We need a battery-powered vacuum lifter for glazing crews: a walk-behind machine that picks heavy panes off a rack, carries them across a building site and holds them in the opening while they are fixed. Hire fleets will run it, and their own mechanics pay for every breakdown, so wear parts and batteries have to come out with hand tools. Plan on 100 a year and a build cost under 40,000 euros.

It must take 990 kg close in front of the machine. Further out it can be less: 400 kg with the pane's centre 4.2 m up, and 150 kg at 2.3 m ahead of the front wheels. Panes arrive lying flat or standing. The machine has to hold them upright at any height, turn them right round in their own plane, and swing them 80 degrees to one side. The smallest pane that needs the full suction is 2.0 x 1.2 m. If half the suction is lost, the rest should still hold the rated load with a factor of two.

With the lifting head taken off, it has to fit a hoist cage of 2.6 x 1.05 m, 2.0 m high. The trailer leaves 1,275 kg for the complete machine. Empty, it should do 3.5 km/h and turn within a 3 m radius. Floors slope up to 2 degrees, and it will work in the rain. Keep to 24 V and a 2.2 kW lifting drive, which the fleets already service. A shift is about one hour of lifting and one hour of driving, with charging overnight.

---

**What has to be carried**

The rated load is 990 x 9.81 = 9.71 kN. Three cases size the machine: that load straight ahead with the boom level and drawn in, which tips it and bends the boom; the same load swung aside, which twists the boom; and the smaller loads at full reach.

**Keeping a 990 kg pane from tipping a narrow machine**

1. *A boom that slews only 9 degrees each way.* A fully slewing crane would put the load 1,815 mm to the side of the slew axis. About a front wheel 387 mm off centre that is 990 x 1.43 = 1,416 kg·m, against 1,464 x 0.387 = 567 kg·m of machine, and it cannot drive on stabilizers. A lift mast would reach the height, but needs a boom as well for 2.3 m ahead. So the machine drives to the opening, and the slew only trims.

2. *Boom pivot far back.* It lies 1,460 mm behind the front axle and 1,372 mm high. Drawn in and level, the cups are 2,275 mm ahead of it, so only 815 mm ahead of the axle: 990 x 0.815 = 807 kg·m. Four batteries (168 kg) stand between the axles, and 24 steel plates (230 kg) hang at the tail. Tipping is estimated at 1,487 kg. Lead-acid suits the price, and its weight works as ballast.

3. *Two telescopic stages of 1,000 mm.* A single 2,000 mm stage with 300 mm of overlap needs a 2.3 m boom instead of 1.61 m. That moves the load 0.7 m forward: 990 x 1.5 = 1,485 kg·m, beyond the estimated 1,210 kg·m that holds the tail down.

**A boom that bears twist**

4. *Closed sections in 6 mm S355.* They measure 176 x 191, 147 x 162 and 118 x 133 mm. A pane swung aside twists them with 9.71 x 0.48 = 4.7 kN·m. In the inner section that is 4.7 x 10⁶ / (2 x 13,650 x 6) = 29 MPa of shear; an open channel of the same wall would see over 800. Each section is two folded halves, seam-welded top and bottom, which needs no special rolling tools.

5. *Greased PA6 pads at the corners.* Angles sit in the top bends and blocks on the lower chamfers, so they also guide against twist. Collars double the wall to 12 mm at the outer and middle mouths. Steel shims take up wear. With the pane aside, the first stage's pads press with an estimated 140 to 180 kN in all, about 65 kN of it on one block.

**Force for each axis**

6. *Oil for boom and slew, electric drives for the head.* One 2.2 kW pump feeds the cylinders. A sequence valve works the two stages in turn from one valve section. Electric head drives keep oil hoses off the tilt and swing joints.

| Axis | Needs | Has |
|---|---|---|
| Luff, 80 mm bore | 22 kN·m of load, about 27 with boom and head | 119 kN x 0.455 m = 54 kN·m level; 43 at the ends |
| Slew, 2 degree slope | 9.71 x 1.815 x 0.035 = 0.6 kN·m, about 0.8 with boom | 2.4 kN·m |
| Telescope, drawing in | pad friction | 26 and 18 kN |
| Tilt | upright pane: 9.71 x 0.53 = 5.1 kN·m, about 5.5 with head; about 4.5 at the +47 degree end | 45 kN x 0.19 m = 8.5 kN·m upright; 5.0 at that end |
| Swing, its pin level | 9.71 x 0.41 = 4.0 kN·m, about 4.2 with head | 4.6 kN·m |
| Rotation | 0.75 kN·m with the pane 77 mm off centre | 0.75 driving, 3.4 holding |
| Travel, laden | (2,454 kg x 1 m/s² + 2% rolling + 2 degree slope) x 0.225 m = 850 N·m | 900 N·m for 10 s, 360 steadily |

The 35 mm luff pin, in double shear, sees 119,000 / (2 x 962) = 62 MPa. Bending governs: 119,000 x (59 + 2 x 15) / 8 / 4,209 = 315 MPa, within 650 / 1.5 = 433 for quenched and tempered 42CrMo4. For the pin at the cylinder's foot, in a 70 mm eye, it has still to be worked out. The column turns on a 330 mm four-point ball ring; its moment rating is to be confirmed with the supplier.

7. *A rocker and link for the tilt.* The range is 143 degrees, too much for an actuator on a plain lever. The swing has a 250 mm lever. Rotation is endless, through a worm gearmotor and an 18:61 gear pair. The worm locks itself, and no clutch lies between it and the pane.

**Holding the glass**

8. *Six 400 mm cups in two circuits.* At 0.75 bar a cup pulls 9.4 kN. Six hold a hanging pane 5.8 times over, and an upright one 2.9 times at a friction of 0.5. Each circuit has two opposite corner cups and one middle cup, so its centre lies only 364 / 3 = 121 mm off the pane's. Check valves and tanks keep the vacuum without power.

**Running on site**

9. *Front drive, rear steering.* The load presses on the driven wheels. The rear pair, 250 mm apart, roll independently and steer 52 degrees by tiller. Foam-filled tyres cannot go flat. Two fold-out stabilizers support a pane held aside; each foot is sized for 5 kN.

10. *Folded steel covers.* At 100 a year, mould tools for plastic ones would weigh on the price.

**Making**

- Chassis, column, boom, cradle and knuckle: S355 plate, laser- or plasma-cut, folded where needed, MAG-welded and painted. Slewing-ring seats are milled after welding.
- Covers: 2 mm DC01, cut, folded where needed, and painted or powder coated.
- Cup frame: sawn square tube, drilled, welded and zinc plated.
- Pins of boom, head, stabilizers and tiller: turned 42CrMo4. Flanged bushes: turned bronze.
- Gears: hobbed 42CrMo4 with induction-hardened teeth.
- Pads: milled PA6.
- Bought: transaxle, wheels, cylinders, actuators, slewing rings, pump, valves, cups, batteries and controllers. The control and driver boards are our own.

**Cables and hoses**

The head's lines rise inside the column, cross the luff in a loop inside a textile sleeve, and follow the telescope in an energy chain on the boom's right. Free loops cross tilt and swing. A two-passage rotary union feeds the turning cups.

**Assembly and service**

1. Weld and paint the chassis; fit transaxle, steering and wheels.
2. Install batteries, power pack, vacuum units, stabilizers and controls.
3. Bolt on the slewing ring and column; slide on the side covers.
4. Nest the boom on the bench with pads and cylinders, then pin it to the column with the luff cylinder.
5. Build the head aside and hang it on two pins at the boom's nose. Add beams and cups.
6. Fit tiller, ballast, bonnet and doors.

Side covers and battery panels come off, and the batteries slide out sideways. Main bushes have grease nipples. Ballast plates weigh 7.4 or 12.6 kg each.

**Check against the brief**

- 990 kg close in: luff and slew have the force. For travel, tilt and swing it isn't shown, with only 6 to 11% in hand on estimated masses (4 to 8% with the added 28 kg of cups and 12 kg of boom wall), so masses and friction have to be measured, and stronger drives fitted if they take more. Rotation has it only with the pane gripped within 77 mm of its centre; boom strength **missed** with the pane swung aside, at an estimated 330 MPa under a pad where 237 is the limit; stability to be tested.
- 4.2 m up: met, 4.7 m. The 400 kg there is to be tested; 450 kg estimated, 450 - 28 = 422 with the added cups.
- 2.3 m ahead: met, 2.59 m. The 150 kg there is to be tested; 170 kg estimated at 2.59 m. The added cups leave 170 - 28 = 142 there and, with levers from the front axle, 142 x 2.82 / 2.53 = 158 at 2.3 m.
- Pane movements: met. Tilt runs from -96 to +47 degrees, swing to 90.
- Smallest pane: met, the cups cover 1.81 x 1.0 m.
- Half the suction: **missed**. An upright 990 kg pane has a factor of about 1.5. Six cups of this size cannot give two. Ten can on dry glass, five a circuit: 5 x 9.4 x 0.5 / 9.71 = 2.4, and in staggered rows of three, four and three, 1.66 x 1.13 m, they still fit the smallest pane; their holders, the room for their stems round the hub and a rotary union with five outlets a circuit have to be worked out. The four more weigh about 4 x 7 = 28 kg with holders and arms. Wet glass often gives a friction of only 0.2 to 0.3, where ten are too few as well, so they need a tread that drains the water, proven to reach 0.41 wet before release. The model below has neither these cups nor the cure for the boom's wall; both must be in it before release.
- Hoist cage: met, 2,280 x 954 mm and about 1.5 m high with the boom down.
- Mass: **missed**, an estimated 1,464 kg. Without ballast it is about 1,235 kg, but the plates must travel too. May they ride in the towing vehicle, so that the trailer carries only the rest? Of the 40 kg then left the added cups take 28, so the boom wall must keep within 12, to be weighed before release.
- Turning: met, 2.60 m at the tail corner.
- Speed: 280 degrees/s x 0.225 m = 4.0 km/h; to be tested.
- 24 V and 2.2 kW: met, with 12 V blocks in pairs and one 2.2 kW pump for all cylinders.
- Shift: 120 (lifting) + 70 (driving) + 24 (vacuum pump, 3 A for 8 hours) = 214 Ah of 310, without the head's drives; to be tested. Lead-acid should give up only 80%, or 248 Ah, and yields less at 60 A a block. The maker must state the capacity at that current, and larger blocks are needed if it falls short. Charging overnight must put back about 214 x 1.2 = 257 Ah, or 26 A for ten hours; the charger's rating is still to be fixed.
- Slope and rain: to be tested. Climbing 2 degrees laden takes about 300 N·m. The 2 kW travel motor gives 2 x 180 = 360 N·m steadily, a fifth more; a 1.2 kW one would give 220, enough only for short climbs. At 360 N·m it draws 115 A, which with the pump's 120 A would overload the 200 A main contactor, so above 70 A of travel the controller keeps the pump still.
- Hand-tool service: met for batteries, mouth pads and pins; **missed** for the tail pads, as the boom must be drawn apart with a hoist. Will the fleets accept a hoist for this job? Pressed bushes need a puller.
- Cost: not costed; quotes for 100 a year must show whether it stays under 40,000 euros. Cut-and-folded steel, lead-acid batteries and bought drives serve it.

Weak spots: with the pane swung aside, the first stage may stall at a pad friction above 26 / 180 = 0.14, so the pads must stay greased. Right under a pad the boom's wall then reaches an estimated 330 MPa, close to the 355 MPa yield of S355. Longer pads or a thicker, heavier wall must bring that down to 355 / 1.5 = 237 MPa, the usual limit for crane steelwork. Which of the two, and how long or thick, has to be worked out. Rotation holds 990 kg hanging 200 mm off its axis with a factor of only 1.75, so panes must be gripped near their centre. The motor's current tells nothing at rest, as the worm locks itself. So a load cell at the worm must measure the torque, and the controller must stop lifting, tilting upright and turning further above 0.75 kN·m, where the drive still holds 4.5 times over. The cell isn't in the model yet, and has to be added before release.

design.py (build123d, millimetres) builds the pieces and their assembly, and ends with product, the parts list, where each made piece names the folder of its shop programs. Part 1 of 7:

FILE: design.py
"""Battery glazing robot of the one-tonne class: chassis, slewing column, two-stage boom and a three-axis vacuum head."""

import math
from functools import cache

from build123d import *


# ---------------------------------------------------------------- sizes
# Chassis sizes: x from the front axle to the tail, y to the right, z up from the floor.
# Sizes of boom and head: x forward from the link's own pin, y to the left, z up.

LUFF, EXTENSION, SWING, ROTATION = 58, 555, -5, -20
SLEW_RANGE, LUFF_RANGE, TILT_RANGE, SWING_RANGE = (-9, 9), (-21, 58), (-96, 47), (-90, 40)
STROKE, STEER, TILLER_FOLD, LEG_OPEN, DOOR_OPEN, LATCH_OPEN = 1000, 52, 60, 80, 110, 90

# Wheels
WHEEL_R, TYRE_W, RIM_R = 225, 180, 104
WHEELBASE, FRONT_WHEEL_Y, REAR_WHEEL_Y = 1700, 387, 125
RIM_SEAT, RIM_T, HUB_PILOT, HUB_FLANGE, STUD_CIRCLE = 13, 5, 72, 140, 112
HUB_BEARING = (30, 60, 37)  # bore, outside, width

# Chassis
FLOOR_Z, FLOOR_TOP, FLOOR_Y = 190, 196, 345
NOSE_X, BAY_FRONT, BAY_REAR, TAIL_X = -190, 260, 1335, 2055
NOSE_Y, BODY_Y, TAIL_Y = 250, 360, 266
SHEET, SHEET_R = 5, 10  # folded structural plate and its inner radius
PLATE, BULKHEAD_T, PANEL_T = 8, 20, 3
SPINE_Y, SPINE_T = 136, 8
SPINE_FACE = SPINE_Y + SPINE_T / 2
PANEL_SEAM, PANEL_SCREWS, TAB_T = 590, [(x, z) for x in (612, 1315) for z in (372, 412)], 6
FENDER_Z, FENDER_KNEE, FENDER_LIP, FENDER_Y = 472, -105, (-200, 402), 465
BAND_TOP = 505
DECK_X, DECK_Y, DECK_T, DECK_TOP = (815, 1190), 185, 25, 753
TAIL_LOW, TAIL_UNDER, TAIL_TOP, TAIL_KNEE, TAIL_DECK_END = 462, 582, 588, 1690, 1945
AXLE_PAD_Z, AXLE_BOLTS = 275, [(x, y) for x in (-52, 52) for y in (-196, 196)]
BALLAST_WALL, BALLAST_T, BALLAST_PITCH, BALLAST_COUNT = 1757, 20, 21.3, 12
BALLAST_PIN, BALLAST_PIN_D, BALLAST_PIN_L, BALLAST_CHAMFER, BALLAST_HOLE = (1965, 502), 30, 550, 6, 32
SHELF_END, SHELF_SLOT = 1985, 20  # the shelf reaches past every plate's centre of mass
SHORT_PLATES, LONG_TONGUE = 7, 1470  # a side; the plates outside the spines reach further forward
GRIP_W, GRIP_H, GRIP_R, GRIP_D = 70, 50, 16, 8
ARCH_X, TILLER_GLAND, SWITCH_GLAND, FRONT_EYE = 1620, (85, 625), (112, 625), (285, 450)

# Covers, by their inner faces
COVER_T, CAP_SHEET = 2, 3
EAVES_Z, ROOF_Y, BROW_Z = 700, 310, 788
BONNET_SEAM, DOOR_SEAM, DOOR_CORNER, DOOR_END, CAP_Y = 568, 1100, 1345, (1685, 260), 61
COVER_SCREWS, BONNET_SILL = [(620, 482), (800, 468), (1000, 450)], 482
BONNET_HINGE, BUMPER = (BONNET_SEAM, 796), (222, 361)
STAY_FOOT, STAY_LUG, STAY_Y = (495, 560), (522, 721), 155.4  # shut, the gas spring has a lever of 32 mm and carries over half of the bonnet
ROOF_SCREW, BROW_SCREW, BONNET_RIDGE, BONNET_HANDLE_X = (900, 168), (718, 200), (300, 450), 420
DOOR_ARCH = [(235, TAIL_TOP + 2), (130, 648), (CAP_Y + 3, 648)]  # the trimmed lower edge of a door's rear face
DOOR_HINGE_Z, HATCH_HINGE_Z, BONNET_HINGE_Y = (490, 660), (550, 645), 60
HINGE_HOLES, HINGE_AXIS = [(x, y) for x in (-13, 13) for y in (-15, 15)], 6
HATCH, HATCH_LOCK = (640, 915, 515, 680), (880, 598)
HANDLE_PITCH, LATCH_PITCH, LATCH_X, LATCH_Z = 94, 24, 112, 14
KEEPER_HOLES, ANCHOR_HOLES = [(-LATCH_PITCH / 2, 0), (LATCH_PITCH / 2, 0)], [(0, -19), (0, 19)]
CLINCH_HOLE = 6.4  # for M5 self-clinching nuts

# Steering and tiller
KINGPIN_BEARING, KINGPIN_Z, KINGPIN_FLATS, HOUSING_D, HOUSING_PLATE_Z = (40, 68, 19), (466, 600), 32, 100, 475
HOUSING_PLATE_X, TAIL_FLOOR_T, SENSOR_WAY = 1610, 25, (1580, 55)
KINGPIN_SEAT = KINGPIN_BEARING[1] - 0.06  # the cups are pressed in
KINGPIN_SHIM = 0.5  # chosen for 0.05 mm of preload with the cap screw tight
POST_W, POST_FOOT, POST_TOP, POST_HOLE = 60, 185, 453, 35
STEER_ARM_T, STEER_ARM_Y, STEER_STOP_D, STEER_STOP_H = 12, 50, 20, 26
TILLER_PIVOT, TILLER_TUBE, TILLER_SPAN = (155, 690), (50, 70, 5), (-62, 470)
GAS_FOOT, GAS_TOP, GAS_PIN_D, GAS_LUG_H, GAS_HOOD_L = (55, -55), (45, 180), 8, 44, 32
TILLER_STOP_D, TILLER_STOP_Z, TILLER_SCREW_Z, TILLER_CABLE_Z = 16, -52, 445, 125
DRIVING_FOLD, SWITCH_GAP, SWITCH_BRACKET_T = (20, 55), 2.5, 6  # the machine travels only with the tiller folded this far, where the belly button lies behind the ballast

# Stabilizers: their hinges lean outward, so that the feet sink as they open
LEG_HINGE, LEG_LEAN = (305, 410, 285), 14
LEG_H, LEG_Y, LEG_EYE_T, LEG_LUG_T = 72, 25, 10, 20
LEG_ROLLER, LEG_FOOT, FOOT_NUT, LOCK_R, LOCK_LIFT = (545, -100), (680, -30), 40, 46, 12
LEG_BOSS, LEG_BOSS_AT = (14, 56, 4), (578, -32)  # bore, outside, thickness
LOCK_D, LOCK_THREAD = 16, 24
LEG_SPRING = (25.4, 50, 1.25, 1.65)  # DIN 2093: bore, outside, thickness and fitted height, 2.85 when free; its 1550 N brake the leg with 8 N m

# Column
SLEW_X, RING_D, RING_RACE, RING_BORE, RING_H = 1000, 330, 250, 150, 40
RING_OUTER_CIRCLE, RING_INNER_CIRCLE = 295, 190
BASE_Z, BASE_TOP, BASE_Y, DECK_HOLE, BASE_HOLE = 793, 818, 130, 130, 120
RING_FOOT, RING_TOP, PILOT_PLAY = DECK_TOP - 3, BASE_Z + 2, 0.1  # the floors of the two seats, which are milled after welding and centre the rings
COLUMN_Y, COLUMN_NOSE, COLUMN_HEEL, COLUMN_CROWN = 105, (713, 880), 1235, 42
BOOM_PIVOT, LUFF_FOOT = (1460, 1372), (1215, 975)
BOSS_D, BOSS_END, LUFF_EYE_Y = 55, 119, 35
LUFF_SUPPORT_Y, LUFF_BORE, LUFF_ROD, SLEW_BORE, SLEW_ROD = 55, 80, 50, 32, 20
SLEW_POST, SLEW_STUD, SLEW_EYE_T = (1065, 215), (790, 200), 25
BACK_DEPTH, BACK_T, BACK_FORK = 8, 6, [(505, 70), (470, 45)]  # the column's back plate, measured in from the cheeks' rear edge and up it
HOSE_GUIDE, HOSE_GUIDE_AT = (120, 36), (380, 112)  # width and height of a bail inside each cheek
COLUMN_PEG, COLUMN_PEG_AT = (20, 26), (45, -70)  # stands on the back plate
LAMP_AT = (1375, -165, 1295)
BOX_Y, BOX_REAR, BOX_SCREWS = 195, 1300, [(1235, 1207), (1190, 913)]
BOX_BUTTONS = [(155, 1135), (155, 1075)]

# Boom: sections as (half width, bottom, top, lower chamfer, wall, bend radius, tail, mouth), retracted
OUTER = (88, -43, 148, 32, 6, 14, 45, 1440)
MIDDLE = (73.5, -28.5, 133.5, 28, 6, 14, 50, 1500)
INNER = (59, -14, 119, 24, 6, 14, 105, 1610)
NESTED = {OUTER: MIDDLE, MIDDLE: INNER}
BOOM_MID, BOOM_GAP = (OUTER[1] + OUTER[2]) / 2, OUTER[0] - OUTER[4] - MIDDLE[0]
COLLAR_L, COLLAR_T = {OUTER: 116, MIDDLE: 56}, 6
# Each mouth and tail has four greased pads: an angle in each top bend and a block on each chamfer. They bear where the walls are stiff, and far apart against twist.
PAD, PAD_R, PAD_SET, PAD_PLAY = (80, 22, 10.4), 4, 42, 0.3
MOUTH_HOLE, PAD_INSERT_HOLE, TAIL_PAD_HOLE = 6.6, 7, 5.5  # for M6 screws into heat-set inserts at a mouth, and M5 screws at a tail
SHIM_T = 1  # under every pad; the thickness is chosen, from none to 2.5, to suit the welded sections and to take up wear
CORNER_LEGS, CORNER_SCREWS, MOUTH_SCREWS, TAIL_SCREWS = (36, 100), (34, 60, 86), (0, 26), (-26, 26)  # from the sliding section's top corner; along a block
LUFF_LUG, LUFF_LUG_T, ANCHOR = (1180, -81), 15, (15, 58)
FIRST_RAM, SECOND_RAM, RAM_ROD, RAM_BOLT = (24.5, 45, 53), (-28, 40, 48), 25, 38  # y, bore and outside
MIDDLE_PLATE, INNER_PLATE, TAIL_PLATE_T = 100, 160, 10  # front faces of the bulkheads inside the tails
DRAW_WIRE, SEQUENCE_VALVE, SEQUENCE_BODY = (-44, 35), (-31, 99), (58, 42, 45)  # the valve's width, height and depth
TRIP_AT, TRIP_D, TRIP_LIFT, TRIP_SPARE = (-13, 90), 8, 3, 2  # its plunger: open after that lift, with travel to spare
TRANSFER_PORTS, TRANSFER_D, TRANSFER_GRIP, OIL_WAY = [(-43, 88), (-29, 88)], 10, 8, 5  # two plug-in tubes take the oil on to the second rod
TAIL_WINDOW = (-64, 48, 26, 124, 12)  # sides, sill, head and corners of the tail frame's opening, for the sequence valve, the first rod and the draw wire
NOSE_PINS = [(1555, 145), (1605, -35)]
NOSE_CAP_T, NOSE_CAP_SET, NOSE_DRAIN = 6, 5, 16  # the cap lies that far inside the inner section's mouth, for its weld
TROUGH_Y, TROUGH_W, TROUGH_Z, TROUGH_BRACKETS, GUIDE_Z, GUIDE_BRACKETS = -157, 70, 55, (250, 1200), 190, (720, 1450)
CHAIN_ENDS, CHAIN_END_L, CHAIN_BAND, CHAIN_BEND = (1370, 400), 50, 26, 40  # fixed and moving end; y of the side bands; x of the bend, which moves half as far as the nose

# Head
TILT_PIN = (1775, 110)
CRADLE_Y, CRADLE_T, CRADLE_REAR, CRADLE_FLOOR, TRAY_T = 70, 10, -1135, 75, 5
CRADLE_FACE, TRAY_WINDOWS = CRADLE_Y + CRADLE_T, [(-1035, -885), (-855, -705), (-660, -450)]  # the windows save weight and drain the cradle
TILT_ANCHOR, ROCKER_PIN, ROCKER_L, LINK_L, KNUCKLE_TOP = (-1040, 380), (-120, 5), 300, 200, (10, 218)
LEVER_T, KNUCKLE_Y, LINK_Y, ROCKER_Y, KNUCKLE_FRONT = 12, 20, 33, 46, 45
SWING_AXIS, CARRIER_Z, SWING_PIN, SWING_FORK, ARM_T = (115, -75), 80, (30, -75), 105, 15  # the axis in the knuckle, the pin in the carrier
TRUNNION, SWING_LEVER, SWING_BODY, CLEVIS_W = (-85, 225), (250, 76), (90, 94), 66  # the lever: its length and angle
UPPER_ARM_T, EYE_BOSS_L = 25, 40
BRACKET_T, KNUCKLE_FOOT_T, RIB_T, RIB_LEAN, KNUCKLE_WRAP = 25, 20, 25, -35, (-18, 50)  # the wrap: how far bracket and foot reach back and out round the knuckle plates
SWING_ROD_Z = CARRIER_Z + SWING_FORK + UPPER_ARM_T / 2
BRACKET_TOP = SWING_ROD_Z - SWING_BODY[1] / 2 - 0.5
BRACKET_Z, KNUCKLE_FOOT_Z = BRACKET_TOP - BRACKET_T, -KNUCKLE_FOOT_T / 2
DISC_X, DISC_T, DISC_R, DISC_Y, GUARD_R, GUARD_W = 140, 15, 175, -35, 171, 55
DISC_SEAT, GEARBOX_SPIGOT, GEAR_SPIGOT = 3, (60, 5), (90, 4)  # three pilots fix the gears' centre distance
MODULE, GEAR_TEETH, PINION_TEETH, BACKLASH = 4, 61, 18, 0.3
PINION_Y = -MODULE * (GEAR_TEETH + PINION_TEETH) / 2
GEAR_X, GEAR_T, GEAR_BORE, PINION_X, PINION_T, PINION_BORE = 184, 25, 70, 183, 25, 35
PINION_HUB_D, PINION_HUB_L, PINION_CAP = 55, 26, (45, 6)  # the cap lies sunk in the pinion
TURN_OUTER_CIRCLE, TURN_INNER_CIRCLE, GEARBOX_CIRCLE = 192, 125, 90
GEARBOX_D, GEARBOX_BACK, WORM_CENTRES, GEARBOX_SHAFT_D = 140, 54, 75, 45
UNION_D, UNION_FLATS, DISC_HOLE = 56, 48, 60

# Cup frame
HUB_X, HUB_R, SOCKET_Y = GEAR_X + GEAR_T, 130, 295
SOCKET_HOLE, HUB_KEY_HOLE = 62, 21  # for the rotary union with its hoses, and for a hub bolt's head
SLEEVE, BEAM, HOLDER, ARM, WALL, ARM_WALL, SLEEVE_L, HOLDER_L = 80, 70, 55, 45, 4, 5, 90, 60
GUSSET_T, GUSSET_RIM, GUSSET_END = 6, 12, 105
BEAM_X, BEAM_Y, BEAM_PIN_Y, BEAM_END_HOLE = HUB_X + PLATE + SLEEVE / 2, (100, 900), 230, 860
ARM_Y, ARM_END, ARM_HOLES, CUP_Z, MID_CUP_Y = 660, 445, (130, 220, 430), 300, 360
STEM_TUBE_D, STEM_D, STEM_THREAD, STEM_X, SPRING_D, SPRING_WIRE, CUP_TRAVEL = 32, 20, 16, (222, 292), 31, 3, 15
BEAM_SETTINGS, ARM_SETTINGS, KNOB_D, KNOB_BOSS = range(360, 761, 100), range(140, 381, 80), 10, (20, 12)  # holes for the knobs' studs
CUP_D, CUP_JOINT_X, CUP_BACK_X, CUP_FACE_X = 400, 345, 378, 415

# Pins and bushes
PIN_PLAY, END_PLAY, CAP_T, BUSH_FLANGE, WELD_GAP = 0.05, 0.3, 4, 2, 0.4
TUBE_D, BUSH_PRESS = 60, 0.05
BUSH_PLAY = 0.1  # over the pin's size; pressing in takes 0.04 of it
PIN_FLATS, PIN_KEEPER = {20: 22, 25: 27, 35: 36}, (20, 8, 6)  # a welded keeper beside one flat stops a pin turning
BUSH = {25: (32, 25), 35: (42, 40)}  # by pin: outside and length

# Under the covers
BATTERY, BATTERY_X, BATTERY_Y = (329, 181, 283), (804.5, 1154.5), 231
CLAMP_X = sum(BATTERY_X) / 2
PACK_MOUNTS, PACK_FOOT_Z = [(x, y) for x in (470, 545) for y in (-98, 98)], 216
TANKS, TANK_FEET = [(355, -235), (535, -235)], [(-74, -74), (74, 74), (-74, 74), (74, -74)]
TANK_SCREWED = TANK_FEET[:2], TANK_FEET[2:]  # each tank is screwed down at the two corners that a hand reaches
REVERSER, REVERSER_Z, REVERSER_SCREWS = (64, 40, 30), 532, [(-18, -12), (18, -12)]  # a reversing valve inside the left spine for each tank
CHARGER, CHARGER_FEET = (445, 235), [(-150, 0), (150, 0)]
VALVES, VALVE_FEET = (1465, -195), [(-100, 0), (100, 0)]
PUMP, PUMP_FEET = (1470, 190), [(-90, 0), (10, -45), (10, 45)]
TRACTION, TRACTION_FEET = (770, 625), [(-85, 0), (85, 0)]
RECEIVER, CONTACTOR, FUSE, GAUGE, SMALL_FEET = (980, 640), (880, 640), (780, 640), (685, 640), [(0, -45), (0, 45)]
CONTROL_AT, CONTROL_BOX, CONTROL_BOARD, STANDOFF_H = (1062, 643), (240, 154, 76), (204, 130), 12
DRIVER_BOX_X, DRIVER_BOX, DRIVER_BOARD, DRIVER_X, HEAD_FUSES_X = -870, (360, 120, 76), (96, 100), (-86, 12, 110), -156  # boards and fuses: from the middle of the box
BOX_WALL, BOX_BOSS, BOX_LID, HEAD_FUSE_FEET = 3, 10, 4, [(0, -32), (0, 32)]
ENTRY_HOLES = [(x, z) for z in (44, 60) for x in range(-81, 82, 18)]  # in the control box's lower wall, one for each cable
REAR_GLANDS, FRONT_GLANDS = [(y, 54) for y in (-26, 0, 26)], [(y, z) for z in (62, 38) for y in (-26, 0, 26)]  # in the driver box's ends
TRANSMITTER, TRANSMITTER_X, TRANSMITTER_FEET, AERIAL_X = (128, 258, 70), 188, [(0, -146), (0, 146)], 1570
AXLE_SENSOR, VACUUM_GAUGES, VACUUM_ALARM_Z, ALARM_SCREWS = (1675, 95), [(-33, 360), (33, 360)], 240, [(y, z) for y in (-34, 34) for z in (-14, 14)]
LEG_SWITCH, TAIL_HOLE, SWITCH_L, NOSE_HOLE = (430, 345), (95, 540), 36, (206, 425)
GROMMET_D, BUTTON_HOLE, EARTH_SCREW, FOOT_HOLE = 14, (1200, 1100), (605, 260), 6.6
BULKHEAD_WAY, CAP_WAY, COLUMN_WAY, CRADLE_WAY = (-90, 90, 390, 445, 20), (1250, 1350, -48, 48, 15), (90, 250, -46, 46, 43), (-45, 45, 105, 150, 15)  # windows for cables and hoses
EDGING_T, EDGING_LIP, FLOOR_VENTS = 0.8, 3, range(850, 1291, 40)
BOARD_T, BOARD_R, PLUG_H = 1.6, 2, 9
CONTROL_PLUGS = {"supply": (-78, -50), "vacuum pump": (-46, -52), "contactor": (16, -52), "valves": (60, -52),
                 "switches": (-76, 53), "bus": (-48, 53), "radio": (-25, 53), "column": (22, 53), "sensors": (47, 53), "red": (66, 53), "blue": (82, 53)}
DRIVER_PLUGS = {"supply": (-34, -20), "motor": (34, -20), "bus": (-38, 26), "brake": (36, 22)}
PLUG_PEGS = [(-6.2, -2.3), (6.2, -2.3)]  # locate a two-pole Mega-Fit socket

ADD, CUT = Mode.ADD, Mode.SUBTRACT
SIDE = Plane.XZ


# ---------------------------------------------------------------- sketches and features
def level(z):
    """Sketch plane in x and y; extrudes upward."""
    return Plane.XY.offset(z)


def cross(x):
    """Sketch plane in y and z; extrudes toward +x."""
    return Plane.YZ.offset(x)


def side(y):
    """Sketch plane in x and z; extrudes toward -y."""
    return Plane.XZ.offset(-y)


def polar(r, angle, centre=(0, 0)):
    return (centre[0] + r * math.cos(math.radians(angle)), centre[1] + r * math.sin(math.radians(angle)))


def circle_of(d, count, start=0, centre=(0, 0)):
    return [polar(d / 2, start + 360 * k / count, centre) for k in range(count)]


def turned_by(point, angle):
    return polar(math.hypot(*point), math.degrees(math.atan2(point[1], point[0])) + angle)


def bearing_to(a, b):
    return math.degrees(math.atan2(b[1] - a[1], b[0] - a[0]))


def shifted(points, by):
    return [(u + by[0], v + by[1]) for u, v in points]


def both_sides(*half, axis=0):
    """The corners of one half, followed by their mirror image; axis is the coordinate that changes sign."""
    return [*half, *(tuple(-v if k == axis else v for k, v in enumerate(c)) for c in reversed(half))]


def outline(*corners):
    """A polygon; a third number rounds that corner."""
    if sum(a[0] * b[1] - a[1] * b[0] for a, b in zip(corners, corners[1:] + corners[:1])) < 0:
        corners = corners[::-1]
    with BuildSketch() as s:
        Polygon(*[c[:2] for c in corners], align=None)
        for u, v, r in (c for c in corners if len(c) > 2 and c[2]):
            fillet(s.vertices().sort_by_distance((u, v, 0))[0], r)
    return s.sketch


def oblong(u0, u1, v0, v1, r=0):
    return outline((u0, v0, r), (u1, v0, r), (u1, v1, r), (u0, v1, r))


def disc(d, *centres):
    with BuildSketch() as s:
        with Locations(*(centres or [(0, 0)])):
            Circle(d / 2)
    return s.sketch


def hexagon(across_flats):
    return outline(*circle_of(across_flats / math.cos(math.pi / 6), 6))


def two_flats(d, across_flats):
    with BuildSketch() as s:
        Circle(d / 2)
        Rectangle(2 * d, across_flats, mode=Mode.INTERSECT)
    return s.sketch


def around(*eyes):
    """The taut outline round circles (u, v, radius), taken anticlockwise; radius 0 is a sharp corner."""
    ways = [bearing_to(a, b) - math.degrees(math.acos((a[2] - b[2]) / math.dist(a[:2], b[:2]))) for a, b in zip(eyes, eyes[1:] + eyes[:1])]
    with BuildSketch() as s:
        with BuildLine():
            for k, (a, b) in enumerate(zip(eyes, eyes[1:] + eyes[:1])):
                if a[2]:
                    CenterArc(a[:2], a[2], ways[k - 1], (ways[k] - ways[k - 1]) % 360)
                Line(polar(a[2], ways[k], a), polar(b[2], ways[k], b))
        make_face()
    return s.sketch


def gear_teeth(teeth):
    """Involute teeth of 20 degrees, a tooth on +x."""
    pitch_r = MODULE * teeth / 2
    base_r, root_r, tip_r = pitch_r * math.cos(math.radians(20)), pitch_r - 1.25 * MODULE, pitch_r + MODULE

    def half_tooth(r):
        roll = [math.acos(min(1, base_r / v)) for v in (pitch_r, r)]
        return math.degrees((math.pi * MODULE / 2 - BACKLASH) / (2 * pitch_r) + math.tan(roll[0]) - roll[0] - math.tan(roll[1]) + roll[1])

    low_r = max(base_r, pitch_r - 0.85 * MODULE)
    flank = [(r, half_tooth(r)) for r in (low_r, (low_r + pitch_r) / 2, pitch_r, (pitch_r + tip_r) / 2, tip_r)]
    arcs, gap, fillet_share = [], 180 / teeth, 0.24 + 0.7 / teeth
    for at in (2 * gap * k for k in range(teeth)):
        for way in (-1, 1):
            points = [polar(r, at + way * a) for r, a in flank]
            arcs += [points[:3], points[2:], [points[0], polar(root_r + 0.12 * MODULE, at + way * ((1 - fillet_share) * flank[0][1] + fillet_share * gap)), polar(root_r, at + way * gap)]]
        arcs.append([polar(tip_r, at + way * flank[-1][1]) for way in (-1, 0, 1)])
    with BuildSketch() as s:
        make_face([Edge.make_three_point_arc(*arc) for arc in arcs])
    return s.sketch


def side_plate(sketch, t):
    """A plate that stands along x, centred on y = 0."""
    extrude(SIDE * sketch, t / 2, both=True)


def window(plane, sketch, depth=3000):
    """Cuts the sketch to that depth on both sides of its plane."""
    extrude(plane * sketch, depth, both=True, mode=CUT)


def holes(plane, d, centres, depth=3000):
    window(plane, disc(d, *centres), depth)


def rod(a, b, d, mode=ADD):
    extrude(Plane(a, z_dir=Vector(b) - Vector(a)) * disc(d), math.dist(a, b), mode=mode)


def block(x0, x1, y0, y1, z0, z1, r=0, mode=ADD):
    extrude(level(z0) * oblong(x0, x1, y0, y1, r), z1 - z0, mode=mode)


def spin(*profile, mode=ADD):
    """Revolves corners (radius, z) about z."""
    revolve(SIDE * outline(*profile), Axis.Z, mode=mode)


def spin_x(*profile, mode=ADD):
    """Revolves corners (x, radius) about x."""
    revolve(outline(*profile), Axis.X, mode=mode)


G_QUARTER = 13.16  # outside diameter of a G1/4 thread
PITCH = {4: 0.7, 5: 0.8, 6: 1, 8: 1.25, 10: 1.5, 12: 1.75, 20: 2.5, 24: 2, 16: 1.5, 18: 1, 22: 1, G_QUARTER: 1.337}  # fine threads of plungers, cup stems, glands and switches


def tapped_end(z, way, d, depth):
    """A blind thread in the end face at z, with the core hole and the drill's point behind it."""
    core, deep = round(d - PITCH[d] + 0.001, 1) / 2, depth + 3 * PITCH[d]
    spin((0, z), (d / 2, z), (d / 2, z + way * depth), (core, z + way * depth), (core, z + way * deep), (0, z + way * (deep + core * math.tan(math.radians(20)))), mode=CUT)


def box_tube(plane, w, h, wall, length):
    extrude(plane * oblong(-w / 2, w / 2, -h / 2, h / 2, 2 * wall), length)
    extrude(plane * oblong(wall - w / 2, w / 2 - wall, wall - h / 2, h / 2 - wall, wall), length, mode=CUT)


def shared_edge(one, other):
    """The stretch of border that two facets have in common: its ends in the first one's direction, or None."""
    for a, b in zip(one, one[1:] + one[:1]):
        way = (b - a).normalized()
        for p, q in zip(other, other[1:] + other[:1]):
            if max((v - a).cross(way).length for v in (p, q)) < 1e-4:
                low, high = sorted((v - a).dot(way) for v in (p, q))
                low, high = max(low, 0), min(high, (b - a).length)
                if high - low > 1:
                    return a + way * low, a + way * high


def fold(t, r, metal_side, *facets):
    """Folded sheet from the sharp-cornered facets of one of its faces. The metal lies toward metal_side of the first facet.
    Each later facet is bent, with inner radius r, from the earlier one with which it shares the longest edge; other shared edges are open seams."""
    facets = [[Vector(p) for p in f] for f in facets]

    def normal(f):
        return sum((a.cross(b) for a, b in zip(f, f[1:] + f[:1])), Vector()).normalized()

    def trim(k, a, b, depth, relief):
        way = (b - a).normalized()
        inward, ends = normal(facets[k]).cross(way), []
        for end, out in ((a, -way), (b, way)):
            runs_on = Face(Wire.make_polygon(facets[k])).is_inside(end + out * 0.5 + inward * 0.001, 1e-5)
            ends.append(end + out * (t if runs_on else 8 * depth))
            if runs_on and relief:
                notch = [end - inward, end + out * t - inward, end + out * t + inward * (depth + t), end + inward * (depth + t)]
                flats[k] = flats[k].cut(Face(Wire.make_polygon(notch))).face()
        strip = [ends[0] - inward * 0.01, ends[1] - inward * 0.01, ends[1] + inward * depth, ends[0] + inward * depth]
        flats[k] = flats[k].cut(Face(Wire.make_polygon(strip))).face()

    if normal(facets[0]).dot(Vector(metal_side)) < 0:
        facets[0].reverse()
    bends, seams = [], []
    for k in range(1, len(facets)):
        edges = sorted(((j, *e) for j in range(k) if (e := shared_edge(facets[j], facets[k]))), key=lambda e: -(e[2] - e[1]).length)
        j, a, b = edges[0]
        p, q = shared_edge(facets[k], facets[j])
        if (q - p).dot(b - a) > 0:
            facets[k].reverse()
        bends.append((j, k, a, b))
        seams += [(i, k, p, q) for i, p, q in edges[1:]]
    flats, arcs = [Face(Wire.make_polygon(f)) for f in facets], []
    for j, k, a, b in bends:
        angle = normal(facets[j]).get_signed_angle(normal(facets[k]), (b - a).normalized())
        setback = (r if angle > 0 else r + t) * math.tan(math.radians(abs(angle)) / 2)
        trim(j, a, b, setback, True)
        trim(k, b, a, setback, True)
        arcs.append((angle, setback))
    for j, k, a, b in seams:
        trim(j, a, b, 0.3, False)
        trim(k, b, a, 0.3, False)
    solids = [Solid.extrude(flat, normal(f) * t) for f, flat in zip(facets, flats)]
    for (j, k, a, b), (angle, setback) in zip(bends, arcs):
        way, up = (b - a).normalized(), normal(facets[j])
        starts = [a + up.cross(way) * setback, a - normal(facets[k]).cross(way) * setback]
        spans = [[(Vector(v) - p).dot(way) for v in flats[i].vertices() if (Vector(v) - p).cross(way).length < 1e-4] for i, p in zip((j, k), starts)]
        low, high = max(min(s) for s in spans), min(max(s) for s in spans)
        p, q = starts[0] + way * low, starts[0] + way * high
        axis = Axis(p - up * r, way) if angle > 0 else Axis(p + up * (r + t), -way)
        solids.append(Solid.revolve(Face(Wire.make_polygon([p, q, q + up * t, p + up * t])), abs(angle), axis))
    add(solids[0].fuse(*solids[1:], tol=1e-4).clean())


def run_x(profile, x0, x1):
    """Facets of a profile (y, z) that runs along x."""
    return [[(x0, *a), (x1, *a), (x1, *b), (x0, *b)] for a, b in zip(profile, profile[1:])]


def run_y(profile, y0, y1):
    """Facets of a profile (x, z) that runs along y."""
    return [[(a[0], y0, a[1]), (a[0], y1, a[1]), (b[0], y1, b[1]), (b[0], y0, b[1])] for a, b in zip(profile, profile[1:])]


def handed(facets, hand):
    return [[(x, hand * y, z) for x, y, z in f] for f in facets]


def facing(at, way, x_dir=None):
    """A place whose z points that way."""
    return Plane(at, x_dir=x_dir, z_dir=way).location


def aimed(a, b):
    """A place at a (x, z) whose x points at b."""
    return Pos(a[0], 0, a[1]) * Rot(0, -bearing_to(a, b), 0)


# ---------------------------------------------------------------- linkages
def luff_lug(angle):
    u, v = turned_by(LUFF_LUG, angle)
    return (BOOM_PIVOT[0] - u, BOOM_PIVOT[1] + v)


def rocker_tip(tilt):
    top = turned_by(KNUCKLE_TOP, tilt)
    span = math.dist(ROCKER_PIN, top)
    return polar(ROCKER_L, bearing_to(ROCKER_PIN, top) + math.degrees(math.acos((ROCKER_L**2 + span**2 - LINK_L**2) / (2 * ROCKER_L * span))), ROCKER_PIN)


def swing_eye(angle):
    return polar(SWING_LEVER[0], SWING_LEVER[1] + angle, SWING_AXIS)


def slew_stud(angle):
    return shifted([turned_by((SLEW_STUD[0] - SLEW_X, SLEW_STUD[1]), angle)], (SLEW_X, 0))[0]


def gas_top(angle):
    return turned_by(GAS_TOP, -angle)


def lengths(foot, tip, drawn, travel):
    """Of a cylinder or actuator between its eyes: closed, as drawn, open."""
    ends = sorted(math.dist(foot, tip(v)) for v in travel)
    return ends[0], math.dist(foot, tip(drawn)), ends[1]


LUFF_RAM = lengths(LUFF_FOOT, luff_lug, LUFF, LUFF_RANGE)
SLEW_RAM = lengths(SLEW_POST, slew_stud, 0, SLEW_RANGE)
TILT_RAM = lengths(TILT_ANCHOR, rocker_tip, 0, TILT_RANGE)
SWING_RAM = lengths(TRUNNION, swing_eye, SWING, SWING_RANGE)
GAS_RAM = lengths(GAS_FOOT, gas_top, 0, (0, TILLER_FOLD))
STAY_RAM = (GAS_RAM[0], math.dist(STAY_FOOT, STAY_LUG), GAS_RAM[2])  # the same gas spring holds the bonnet


def bonnet_angle(length):
    """At the hinge, between the stay's foot and its lug."""
    a, b = math.dist(BONNET_HINGE, STAY_FOOT), math.dist(BONNET_HINGE, STAY_LUG)
    return math.degrees(math.acos((a * a + b * b - length * length) / (2 * a * b)))


BONNET_OPEN = bonnet_angle(STAY_RAM[2]) + bearing_to(BONNET_HINGE, STAY_LUG) - bearing_to(BONNET_HINGE, STAY_FOOT)


# ---------------------------------------------------------------- chassis weldment
def fender_z(x):
    """The underside of the fender's sloping lip."""
    return FENDER_Z - (FENDER_Z - FENDER_LIP[1]) * (FENDER_KNEE - x) / (FENDER_KNEE - FENDER_LIP[0])


def board_holes(size):
    return [(u * (size[0] / 2 - 6), v * (size[1] / 2 - 6)) for u in ((-1, 0, 1) if size == CONTROL_BOARD else (-1, 1)) for v in (-1, 1)]


def box_feet(size):
    return [(u * (size[0] / 2 + 10), v * (size[1] / 2 - 12)) for u in (-1, 1) for v in (-1, 1)]


def make_floor_plate():
    with BuildPart() as p:
        extrude(level(FLOOR_Z) * oblong(BAY_FRONT, BAY_REAR, -FLOOR_Y, FLOOR_Y), FLOOR_TOP - FLOOR_Z)
        holes(Plane.XY, 6, [*shifted(CHARGER_FEET, CHARGER), *(f for tank, feet in zip(TANKS, TANK_SCREWED) for f in shifted(feet, tank))])
        holes(Plane.XY, 9, PACK_MOUNTS + both_sides((CLAMP_X, BATTERY_Y), axis=1))
        for x in FLOOR_VENTS:  # drain and air inlet
            window(Plane.XY, oblong(x - 6, x + 6, -100, 100, 5))
        for x, y in (at for x in BATTERY_X for at in both_sides((x, BATTERY_Y), axis=1)):
            window(Plane.XY, oblong(x - 120, x + 120, y - 50, y + 50, 30))
    return p.part


def spine_plate(feet):
    """Carries the slewing ring and runs on over the rear wheels."""
    under_deck = DECK_TOP - DECK_T
    side_plate(outline((BAY_FRONT, FLOOR_TOP), (BAY_REAR, FLOOR_TOP), (BAY_REAR, TAIL_LOW), (BALLAST_WALL, TAIL_LOW), (BALLAST_WALL, TAIL_UNDER), (BAY_REAR + PLATE, TAIL_UNDER),
                       (BAY_REAR + PLATE, 620), (DECK_X[1], under_deck), (620, under_deck), (BAY_FRONT, FENDER_Z)), SPINE_T)
    window(SIDE, oblong(330, 620, 360, 490, 40))
    window(SIDE, oblong(860, 1260, 270, 550, 60))
    window(SIDE, oblong(670, 805, 505, 555, 20))
    holes(SIDE, 6, feet)


def make_left_spine():
    with BuildPart() as p:
        spine_plate(shifted(TRACTION_FEET, TRACTION) + shifted(SMALL_FEET, RECEIVER))
        holes(SIDE, FOOT_HOLE, REVERSER_HOLES)
    return p.part


def make_right_spine():
    with BuildPart() as p:
        spine_plate([f for at in (CONTACTOR, FUSE, GAUGE) for f in shifted(SMALL_FEET, at)] + [EARTH_SCREW] + shifted(box_feet(CONTROL_BOX), CONTROL_AT))
        holes(SIDE, 8, [STAY_FOOT])
    return p.part


def make_front_bulkhead():
    with BuildPart() as p:  # its ears carry the stabilizers
        extrude(cross(BAY_FRONT - BULKHEAD_T) * outline(*both_sides((330, FLOOR_Z), (345, 180), (428, 180, 8), (476, 385, 8), (BODY_Y, 402), (BODY_Y, FENDER_Z))), BULKHEAD_T)
        window(cross(0), oblong(*BULKHEAD_WAY))  # cable way
        window(cross(0), oblong(-105, 105, 240, 345, 30))
        holes(cross(0), 18, both_sides(LEG_SWITCH))
    return p.part


def make_rear_bulkhead():
    slot = SPINE_T / 2 + WELD_GAP / 2
    with BuildPart() as p:
        extrude(cross(BAY_REAR) * outline(*both_sides((BODY_Y - 1, FLOOR_Z), (BODY_Y - 1, TAIL_UNDER), (SPINE_Y + slot, TAIL_UNDER), (SPINE_Y + slot, TAIL_LOW),
                                                      (SPINE_Y - slot, TAIL_LOW), (SPINE_Y - slot, TAIL_UNDER))), PLATE)
        holes(cross(0), GROMMET_D, [TAIL_HOLE])
    return p.part


def side_panel(hand, x0, x1, *top):
    """The dark band under the covers, with the recess that the stabilizer folds against."""
    profile = [(BODY_Y, 350), (332, 332), (332, 270), (FLOOR_Y, 240), (FLOOR_Y, FLOOR_TOP)]
    band = [(x, BODY_Y, z) for x, z in ((x0, 350), (x1, 350), *top)]
    fold(PANEL_T, 2 * PANEL_T, (0, -hand, 0), *handed([band, *run_x(profile, x0, x1)], hand))


def front_panel(hand):
    with BuildPart() as p:  # welded in
        side_panel(hand, BAY_FRONT, PANEL_SEAM - 1, (PANEL_SEAM - 1, BONNET_SILL - 3), (BAY_FRONT, BONNET_SILL - 3))
        holes(SIDE, 13, [FRONT_EYE])
    return p.part


def battery_panel(hand):
    with BuildPart() as p:  # comes off, so that the batteries slide out sideways
        side_panel(hand, PANEL_SEAM, BAY_REAR - 1, (BAY_REAR - 1, 465), (950, 465), (650, BAND_TOP), (PANEL_SEAM, BAND_TOP))
        holes(SIDE, CLINCH_HOLE, COVER_SCREWS)
        holes(SIDE, 6.6, PANEL_SCREWS)
    return p.part


def make_left_front_panel():
    return front_panel(-1)


def make_right_front_panel():
    return front_panel(1)


def make_left_panel():
    return battery_panel(-1)


def make_right_panel():
    return battery_panel(1)


def panel_tab(x0, x1):
    with BuildPart() as p:
        side_plate(oblong(x0, x1, 358, 426), TAB_T)
        holes(SIDE, 6, PANEL_SCREWS)
    return p.part


def make_front_tab():
    return panel_tab(PANEL_SEAM - 30, PANEL_SEAM + 36)


def make_rear_tab():
    return panel_tab(BAY_REAR - 34, BAY_REAR)


def make_slew_deck(milled=True):
    with BuildPart() as p:
        extrude(level(DECK_TOP - DECK_T) * outline((DECK_X[0], -DECK_Y, 10), (DECK_X[1], -DECK_Y, 10), (DECK_X[1], DECK_Y, 10), (SLEW_POST[0] + 45, SLEW_POST[1] + 40, 20),
                                                   (SLEW_POST[0] - 45, SLEW_POST[1] + 40, 20), (940, DECK_Y), (DECK_X[0], DECK_Y, 10)), DECK_T)
        holes(Plane.XY, DECK_HOLE, [(SLEW_X, 0)])
        holes(Plane.XY, 12, shifted(RING_OUTER_BOLTS, (SLEW_X, 0)))
        holes(Plane.XY, 6, both_sides(ROOF_SCREW, axis=1))
        holes(Plane.XY, 25, [SLEW_POST])
        if milled:
            holes(level(DECK_TOP), RING_D + PILOT_PLAY, [(SLEW_X, 0)], DECK_TOP - RING_FOOT)
    return p.part


def make_deck_rib():
    with BuildPart() as p:
        extrude(cross(-PLATE / 2) * oblong(SPINE_T / 2 - SPINE_Y, SPINE_Y - SPINE_T / 2, 640, DECK_TOP - DECK_T), PLATE)
    return p.part


def eye_stud(d, height, spigot):
    """A welded stud for a 25 mm eye, which sits at that height over the plate."""
    top, r = height + SLEW_EYE_T + END_PLAY, (25 - PIN_PLAY) / 2
    with BuildPart() as p:
        spin((0, -spigot), (11.4, -spigot), (12.4, 1 - spigot), (12.4, 0), (d / 2, 0), (d / 2, height), (r, height), (r, top - 1), (r - 1, top), (0, top))
        tapped_end(top, -1, 8, 20)
    return p.part


def make_slew_post():
    return eye_stud(50, BASE_TOP + 3 - DECK_TOP, 15)


def make_nose_cheek():
    x0 = NOSE_X + SHEET
    with BuildPart() as p:
        side_plate(outline((x0, 215), (x0 + 25, FLOOR_Z), (-42, FLOOR_Z), (-42, WHEEL_R + 42, 40), (42, WHEEL_R + 42, 40), (42, FLOOR_Z), (BAY_FRONT - BULKHEAD_T, FLOOR_Z),
                           (BAY_FRONT - BULKHEAD_T, FENDER_Z), (FENDER_KNEE, FENDER_Z, SHEET_R), (x0, fender_z(x0))), PLATE)
        holes(SIDE, GROMMET_D, [NOSE_HOLE])
    return p.part


def make_axle_pad():
    with BuildPart() as p:
        block(-75, 75, 160, NOSE_Y - PLATE, AXLE_PAD_Z, AXLE_PAD_Z + 15)
        holes(Plane.XY, 12, AXLE_BOLTS)
    return p.part


def make_front_plate():
    with BuildPart() as p:
        fold(SHEET, SHEET_R, (1, 0, 0), *run_y([(NOSE_X, fender_z(NOSE_X)), (NOSE_X, 215)], -NOSE_Y, NOSE_Y), *run_y([(NOSE_X, 215), (NOSE_X + 38, 180)], -205, 205))
    return p.part


def make_fender():
    top = both_sides((BAY_FRONT, BODY_Y, FENDER_Z), (BAY_FRONT - 30, FENDER_Y, FENDER_Z), (FENDER_KNEE, FENDER_Y, FENDER_Z), axis=1)
    lip = both_sides(*[(x, y, fender_z(x)) for x, y in ((FENDER_KNEE, FENDER_Y), (-160, FENDER_Y), (-188, 430), (FENDER_LIP[0], 380))], axis=1)
    with BuildPart() as p:
        fold(SHEET, SHEET_R, (0, 0, 1), top, lip)
        holes(Plane.XY, 8, both_sides(BUMPER, axis=1))
        holes(Plane.XY, 6, shifted(TRANSMITTER_FEET, (TRANSMITTER_X, 0)))
    return p.part


def make_bumper():
    with BuildPart() as p:
        spin((0, BONNET_SILL - FENDER_Z - SHEET), (8, BONNET_SILL - FENDER_Z - SHEET), (8, 0), (4, 0), (4, -SHEET), (5, -SHEET), (3, -SHEET - 4), (0, -SHEET - 4))
    return p.part


def make_plinth():
    plan = both_sides((205, 350), (106, 246), axis=1)
    with BuildPart() as p:  # closes the gap under the bonnet's nose
        fold(3, 6, (1, 0, 0), *[[(*plan[i], FENDER_Z + SHEET), (*plan[i + 1], FENDER_Z + SHEET), (*plan[i + 1], 525), (*plan[i], 525)] for i in (1, 0, 2)])
    return p.part


SKIRT_FRONT = (BAY_REAR + PLATE + 1.3, BODY_Y - 1)


def skirt(hand):
    """Wheel arch and ballast cheek."""
    slope = (TAIL_Y - SKIRT_FRONT[1]) / (TAIL_KNEE - SKIRT_FRONT[0])
    arch = [(SKIRT_FRONT[0], TAIL_UNDER), (SKIRT_FRONT[0], FLOOR_TOP), (1356, FLOOR_TOP), (1420, 445), (1455, TAIL_LOW), (TAIL_KNEE, TAIL_LOW), (TAIL_KNEE, TAIL_UNDER)]
    cheek = [(TAIL_KNEE, TAIL_UNDER), (TAIL_KNEE, TAIL_LOW), (1835, TAIL_LOW), (1890, 373), (2022, 272), (TAIL_X, 280), (TAIL_X, TAIL_UNDER)]
    with BuildPart() as p:
        fold(SHEET, SHEET_R, (0, -hand, 0), *handed([[(x, TAIL_Y, z) for x, z in cheek], [(x, TAIL_Y + slope * (x - TAIL_KNEE), z) for x, z in arch]], hand))
        holes(SIDE, BALLAST_PIN_D + 0.6, [BALLAST_PIN])
        window(SIDE, oblong(2005, 2030, 400, 530, 12))
        holes(EYE_PLACE[hand], 13, [(0, 0)], 20)
    return p.part


EYE_SLOPE = (TAIL_Y - SKIRT_FRONT[1]) / (TAIL_KNEE - SKIRT_FRONT[0])
EYE_PLACE = {hand: Plane((1430, hand * (TAIL_Y + EYE_SLOPE * (1430 - TAIL_KNEE)), 540), x_dir=(0, 0, -1), z_dir=(-EYE_SLOPE, hand, 0)) for hand in (-1, 1)}


def make_left_skirt():
    return skirt(-1)


def make_right_skirt():
    return skirt(1)


def make_eye_pad():
    with BuildPart() as p:  # behind the skirt
        extrude(level(-SHEET - 12) * disc(50), 12)
        holes(Plane.XY, 12, [(0, 0)])
    return p.part


def make_tail_deck():
    with BuildPart() as p:
        extrude(level(TAIL_UNDER) * outline(*both_sides((BAY_REAR + PLATE, SKIRT_FRONT[1]), (TAIL_KNEE, TAIL_Y), (TAIL_DECK_END, TAIL_Y), axis=1)), TAIL_TOP - TAIL_UNDER)
        holes(Plane.XY, HOUSING_D + WELD_GAP, [(WHEELBASE, 0)])
        holes(Plane.XY, 6, shifted(VALVE_FEET, VALVES) + shifted(PUMP_FEET, PUMP))
    return p.part


def make_tail_floor():
    """Closes the tail into a box between the spines. It is thick, as its weight helps against tipping at full reach."""
    x, y = SENSOR_WAY
    with BuildPart() as p:
        block(BAY_REAR + PLATE, HOUSING_PLATE_X, SPINE_T / 2 - SPINE_Y, SPINE_Y - SPINE_T / 2, HOUSING_PLATE_Z, HOUSING_PLATE_Z + TAIL_FLOOR_T)
        window(Plane.XY, oblong(x - 20, x + 60, y - 20, y + 20, 12))  # for the axle sensor's cable
    return p.part


def make_housing_plate():
    with BuildPart() as p:
        block(HOUSING_PLATE_X, BALLAST_WALL, SPINE_T / 2 - SPINE_Y, SPINE_Y - SPINE_T / 2, HOUSING_PLATE_Z, HOUSING_PLATE_Z + 10)
        holes(Plane.XY, HOUSING_D + WELD_GAP, [(WHEELBASE, 0)])
        holes(Plane.XY, 6, shifted([(v, u) for u, v in SMALL_FEET], AXLE_SENSOR))
    return p.part

def make_kingpin_housing():
    (low, high), seat, r = KINGPIN_Z, KINGPIN_SEAT / 2, HOUSING_D / 2
    depth = KINGPIN_BEARING[2]
    with BuildPart() as p:  # seats for two 32008 taper roller bearings
        spin((seat + 1, low + 2), (r, low + 2), (r, high - 2), (seat + 1, high - 2), (seat, high - 3), (seat, high - depth), (30, high - depth), (30, low + depth), (seat, low + depth), (seat, low + 3))
    return p.part


def make_steering_stop():
    with BuildPart() as p:
        extrude(disc(STEER_STOP_D), STEER_STOP_H)
    return p.part


def make_ballast_wall():
    with BuildPart() as p:  # with the shelf that the ballast's tongues lie on
        wall, = run_y([(BALLAST_WALL, TAIL_UNDER), (BALLAST_WALL, TAIL_LOW)], -SPINE_FACE, SPINE_FACE)
        shelf = both_sides((BALLAST_WALL, SPINE_FACE), (BALLAST_WALL + 25, SPINE_FACE), (BALLAST_WALL + 25, TAIL_Y - SHEET), (SHELF_END, TAIL_Y - SHEET), axis=1)
        fold(SHEET, SHEET_R, (1, 0, 0), wall, [(*corner, TAIL_LOW) for corner in shelf])
    return p.part


def ballast_outline(top_step, front=BALLAST_WALL + SHEET, clear=0):
    """Its slot slides over the shelf."""
    shelf = TAIL_LOW + SHEET
    slot = [(SHELF_END + 3, shelf), (SHELF_END + 3, shelf - SHELF_SLOT), (1950, shelf - SHELF_SLOT)]
    return [(front, shelf + 14), (front + 14, shelf), *slot, (1950, 420), (1980, 370), (2006, 272), *top_step, (front, TAIL_UNDER - clear)]


def make_ballast_web():
    with BuildPart() as p:
        side_plate(outline(*ballast_outline([(2030, 272), (2030, TAIL_UNDER)])), 10)
        holes(SIDE, BALLAST_PIN_D + 0.6, [BALLAST_PIN])
    return p.part


def make_arch_plate():
    with BuildPart() as p:  # the rear doors close over it
        extrude(cross(ARCH_X) * outline(*both_sides((255, TAIL_TOP), (255, EAVES_Z), (210, DECK_TOP))), SHEET)
        holes(cross(0), 16, [TILLER_GLAND, SWITCH_GLAND])
    return p.part


def make_spine_cap():
    x = DOOR_END[0]
    with BuildPart() as p:
        fold(CAP_SHEET, 2 * CAP_SHEET, (0, 0, 1), *run_y([(SLEW_X + RING_D / 2 + 6, DECK_TOP), (x - BODY_Y + ROOF_Y, DECK_TOP), (x, EAVES_Z), (x, 648)], -CAP_Y, CAP_Y))
        window(Plane.XY, oblong(*CAP_WAY))  # hoses and cables rise here
        holes(Plane.XY, 22.5, [(AERIAL_X, 0)])
        for hand in (-1, 1):
            holes(on_chamfer(2, hand), CLINCH_HOLE, shifted(ANCHOR_HOLES, (LATCH_X, 0)), 6)
    return p.part


def leg_lug(locks):
    back = BAY_FRONT - LEG_HINGE[0]
    with BuildPart() as p:
        extrude(around((back, 34, 0), (back, -34, 0), (LOCK_R if locks else 0, 0, 28)), LEG_LUG_T)
        holes(Plane.XY, 25, [(0, 0)])
        if locks:
            holes(Plane.XY, LOCK_THREAD, [(LOCK_R, 0)])
    return p.part


def make_upper_lug():
    return leg_lug(True)


def make_lower_lug():
    return leg_lug(False)


# ---------------------------------------------------------------- ballast
def ballast_plate(front):
    step = TAIL_DECK_END + 3
    with BuildPart() as p:
        side_plate(outline(*ballast_outline([(TAIL_X, 272, 8), (TAIL_X, TAIL_TOP, 8), (step, TAIL_TOP), (step, TAIL_UNDER - 3)], front, 3)), BALLAST_T)
        holes(SIDE, BALLAST_HOLE, [BALLAST_PIN])
    return p.part


def make_ballast_plate():
    return ballast_plate(BALLAST_WALL + SHEET + 3)


def make_long_ballast_plate():
    return ballast_plate(LONG_TONGUE)


CLIP_WIRE, CLIP_HOLE, CLIP_Z, PIN_HEAD = 4, 4.5, -2 * TAIL_Y - 2.5, (45, 22)  # the head: half its length and width


def make_ballast_pin():
    r, lead_in = BALLAST_PIN_D / 2, BALLAST_CHAMFER
    with BuildPart() as p:  # one chamfer finds the plates' holes, the other takes the weld
        spin((0, 0), (r - lead_in, 0), (r, -lead_in), (r, lead_in - BALLAST_PIN_L), (r - lead_in, -BALLAST_PIN_L), (0, -BALLAST_PIN_L))
        holes(SIDE, CLIP_HOLE, [(0, CLIP_Z)])
    return p.part


def make_spring_clip():
    """The straight leg passes through the ballast pin, and the bent one springs past its middle."""
    hug, eye_r, eye_y, turn, past = (BALLAST_PIN_D + CLIP_WIRE) / 2, 7, 30, 174, 215
    eye = (-eye_r, eye_y)
    with BuildPart() as p:
        with BuildLine() as wire:
            Line((0, -eye_y), (0, eye_y))
            bow = CenterArc(eye, eye_r, 0, turn)
            grip = CenterArc((0, 0), hug, turn, past - turn)
            Line(bow @ 1, grip @ 0)
            JernArc(grip @ 1, grip % 1, eye_r, -70)
        sweep(side(-eye_y) * disc(CLIP_WIRE), wire.line, transition=Transition.ROUND)
    return p.part


def make_ballast_pin_head():
    with BuildPart() as p:
        extrude(oblong(-PIN_HEAD[0], PIN_HEAD[0], -PIN_HEAD[1], PIN_HEAD[1], 10), SHEET)
    return p.part


def bail(width, height):
    with BuildPart() as p:
        with BuildLine(SIDE) as path:
            FilletPolyline(*both_sides((width / 2, 0), (width / 2, height)), radius=GRIP_R)
        sweep(disc(GRIP_D, (width / 2, 0)), path.line)
    return p.part


def make_ballast_pin_grip():
    return bail(GRIP_W, GRIP_H)


# ---------------------------------------------------------------- covers
def roof_y(z):
    """The chamfer between side and roof."""
    return BODY_Y - (BODY_Y - ROOF_Y) * (z - EAVES_Z) / (DECK_TOP - EAVES_Z)


def hinge_holes(x, heights):
    return [h for v in heights for h in shifted(HINGE_HOLES, (x, v))]


def side_cover(hand):
    x0, x1 = BONNET_SEAM + 1.5, DOOR_SEAM - 1.5
    wall = [(x, BODY_Y, z) for x, z in ((x0, EAVES_Z), (x0, 468), (720, 464), (950, 435), (x1, 435), (x1, EAVES_Z))]
    with BuildPart() as p:
        fold(COVER_T, COVER_T, (0, 0, 1), *handed([*run_x([(1, DECK_TOP), (ROOF_Y, DECK_TOP), (BODY_Y, EAVES_Z)], x0, x1), wall], hand))
        holes(Plane.XY, RING_D + 8, [(SLEW_X, 0)])
        holes(Plane.XY, 6.6, both_sides(ROOF_SCREW, axis=1))
        holes(Plane.XY, CLINCH_HOLE, both_sides(BROW_SCREW, axis=1))
        holes(SIDE, 5.5, COVER_SCREWS)
        holes(SIDE, CLINCH_HOLE, hinge_holes(DOOR_SEAM, DOOR_HINGE_Z))
        if hand > 0:
            window(Plane.XY, oblong(SLEW_POST[0] - 34, x1 + 40, 0, SLEW_POST[1] + 34, 30))  # open toward the middle, so that the cover slides off past the slew post
            holes(Plane.XY, CLINCH_HOLE, GUARD_SCREWS)
            window(SIDE, oblong(HATCH[0] - 1.5, HATCH[1] + 1.5, HATCH[2] - 1.5, HATCH[3] + 1.5, 10))
            holes(SIDE, CLINCH_HOLE, hinge_holes(HATCH[0], HATCH_HINGE_Z))
    return p.part


GUARD_SCREWS = [(900, 280), (1060, 280)]


def make_left_cover():
    return side_cover(-1)


def make_right_cover():
    return side_cover(1)


def make_hatch():
    with BuildPart() as p:
        extrude(side(BODY_Y + COVER_T) * oblong(HATCH[0] + 1.5, HATCH[1] - 1.5, HATCH[2] + 1.5, HATCH[3] - 1.5, 8), COVER_T)
        holes(SIDE, CLINCH_HOLE, hinge_holes(HATCH[0], HATCH_HINGE_Z))
        holes(SIDE, 22.5, [HATCH_LOCK])
    return p.part


def door_plan():
    """Corners of a rear door at the eaves, and where its roof begins."""
    eaves, inset = [(DOOR_SEAM + 1.5, BODY_Y), (DOOR_CORNER, BODY_Y), DOOR_END, (DOOR_END[0], CAP_Y + 3)], BODY_Y - ROOF_Y
    turn = math.radians(-bearing_to(eaves[1], eaves[2]))
    roof = [(eaves[0][0], ROOF_Y), (DOOR_CORNER - inset * math.tan(turn / 2), ROOF_Y),
            (DOOR_END[0] - inset, DOOR_END[1] - inset * math.tan(math.pi / 4 - turn / 2)), (DOOR_END[0] - inset, eaves[3][1])]
    return eaves, roof
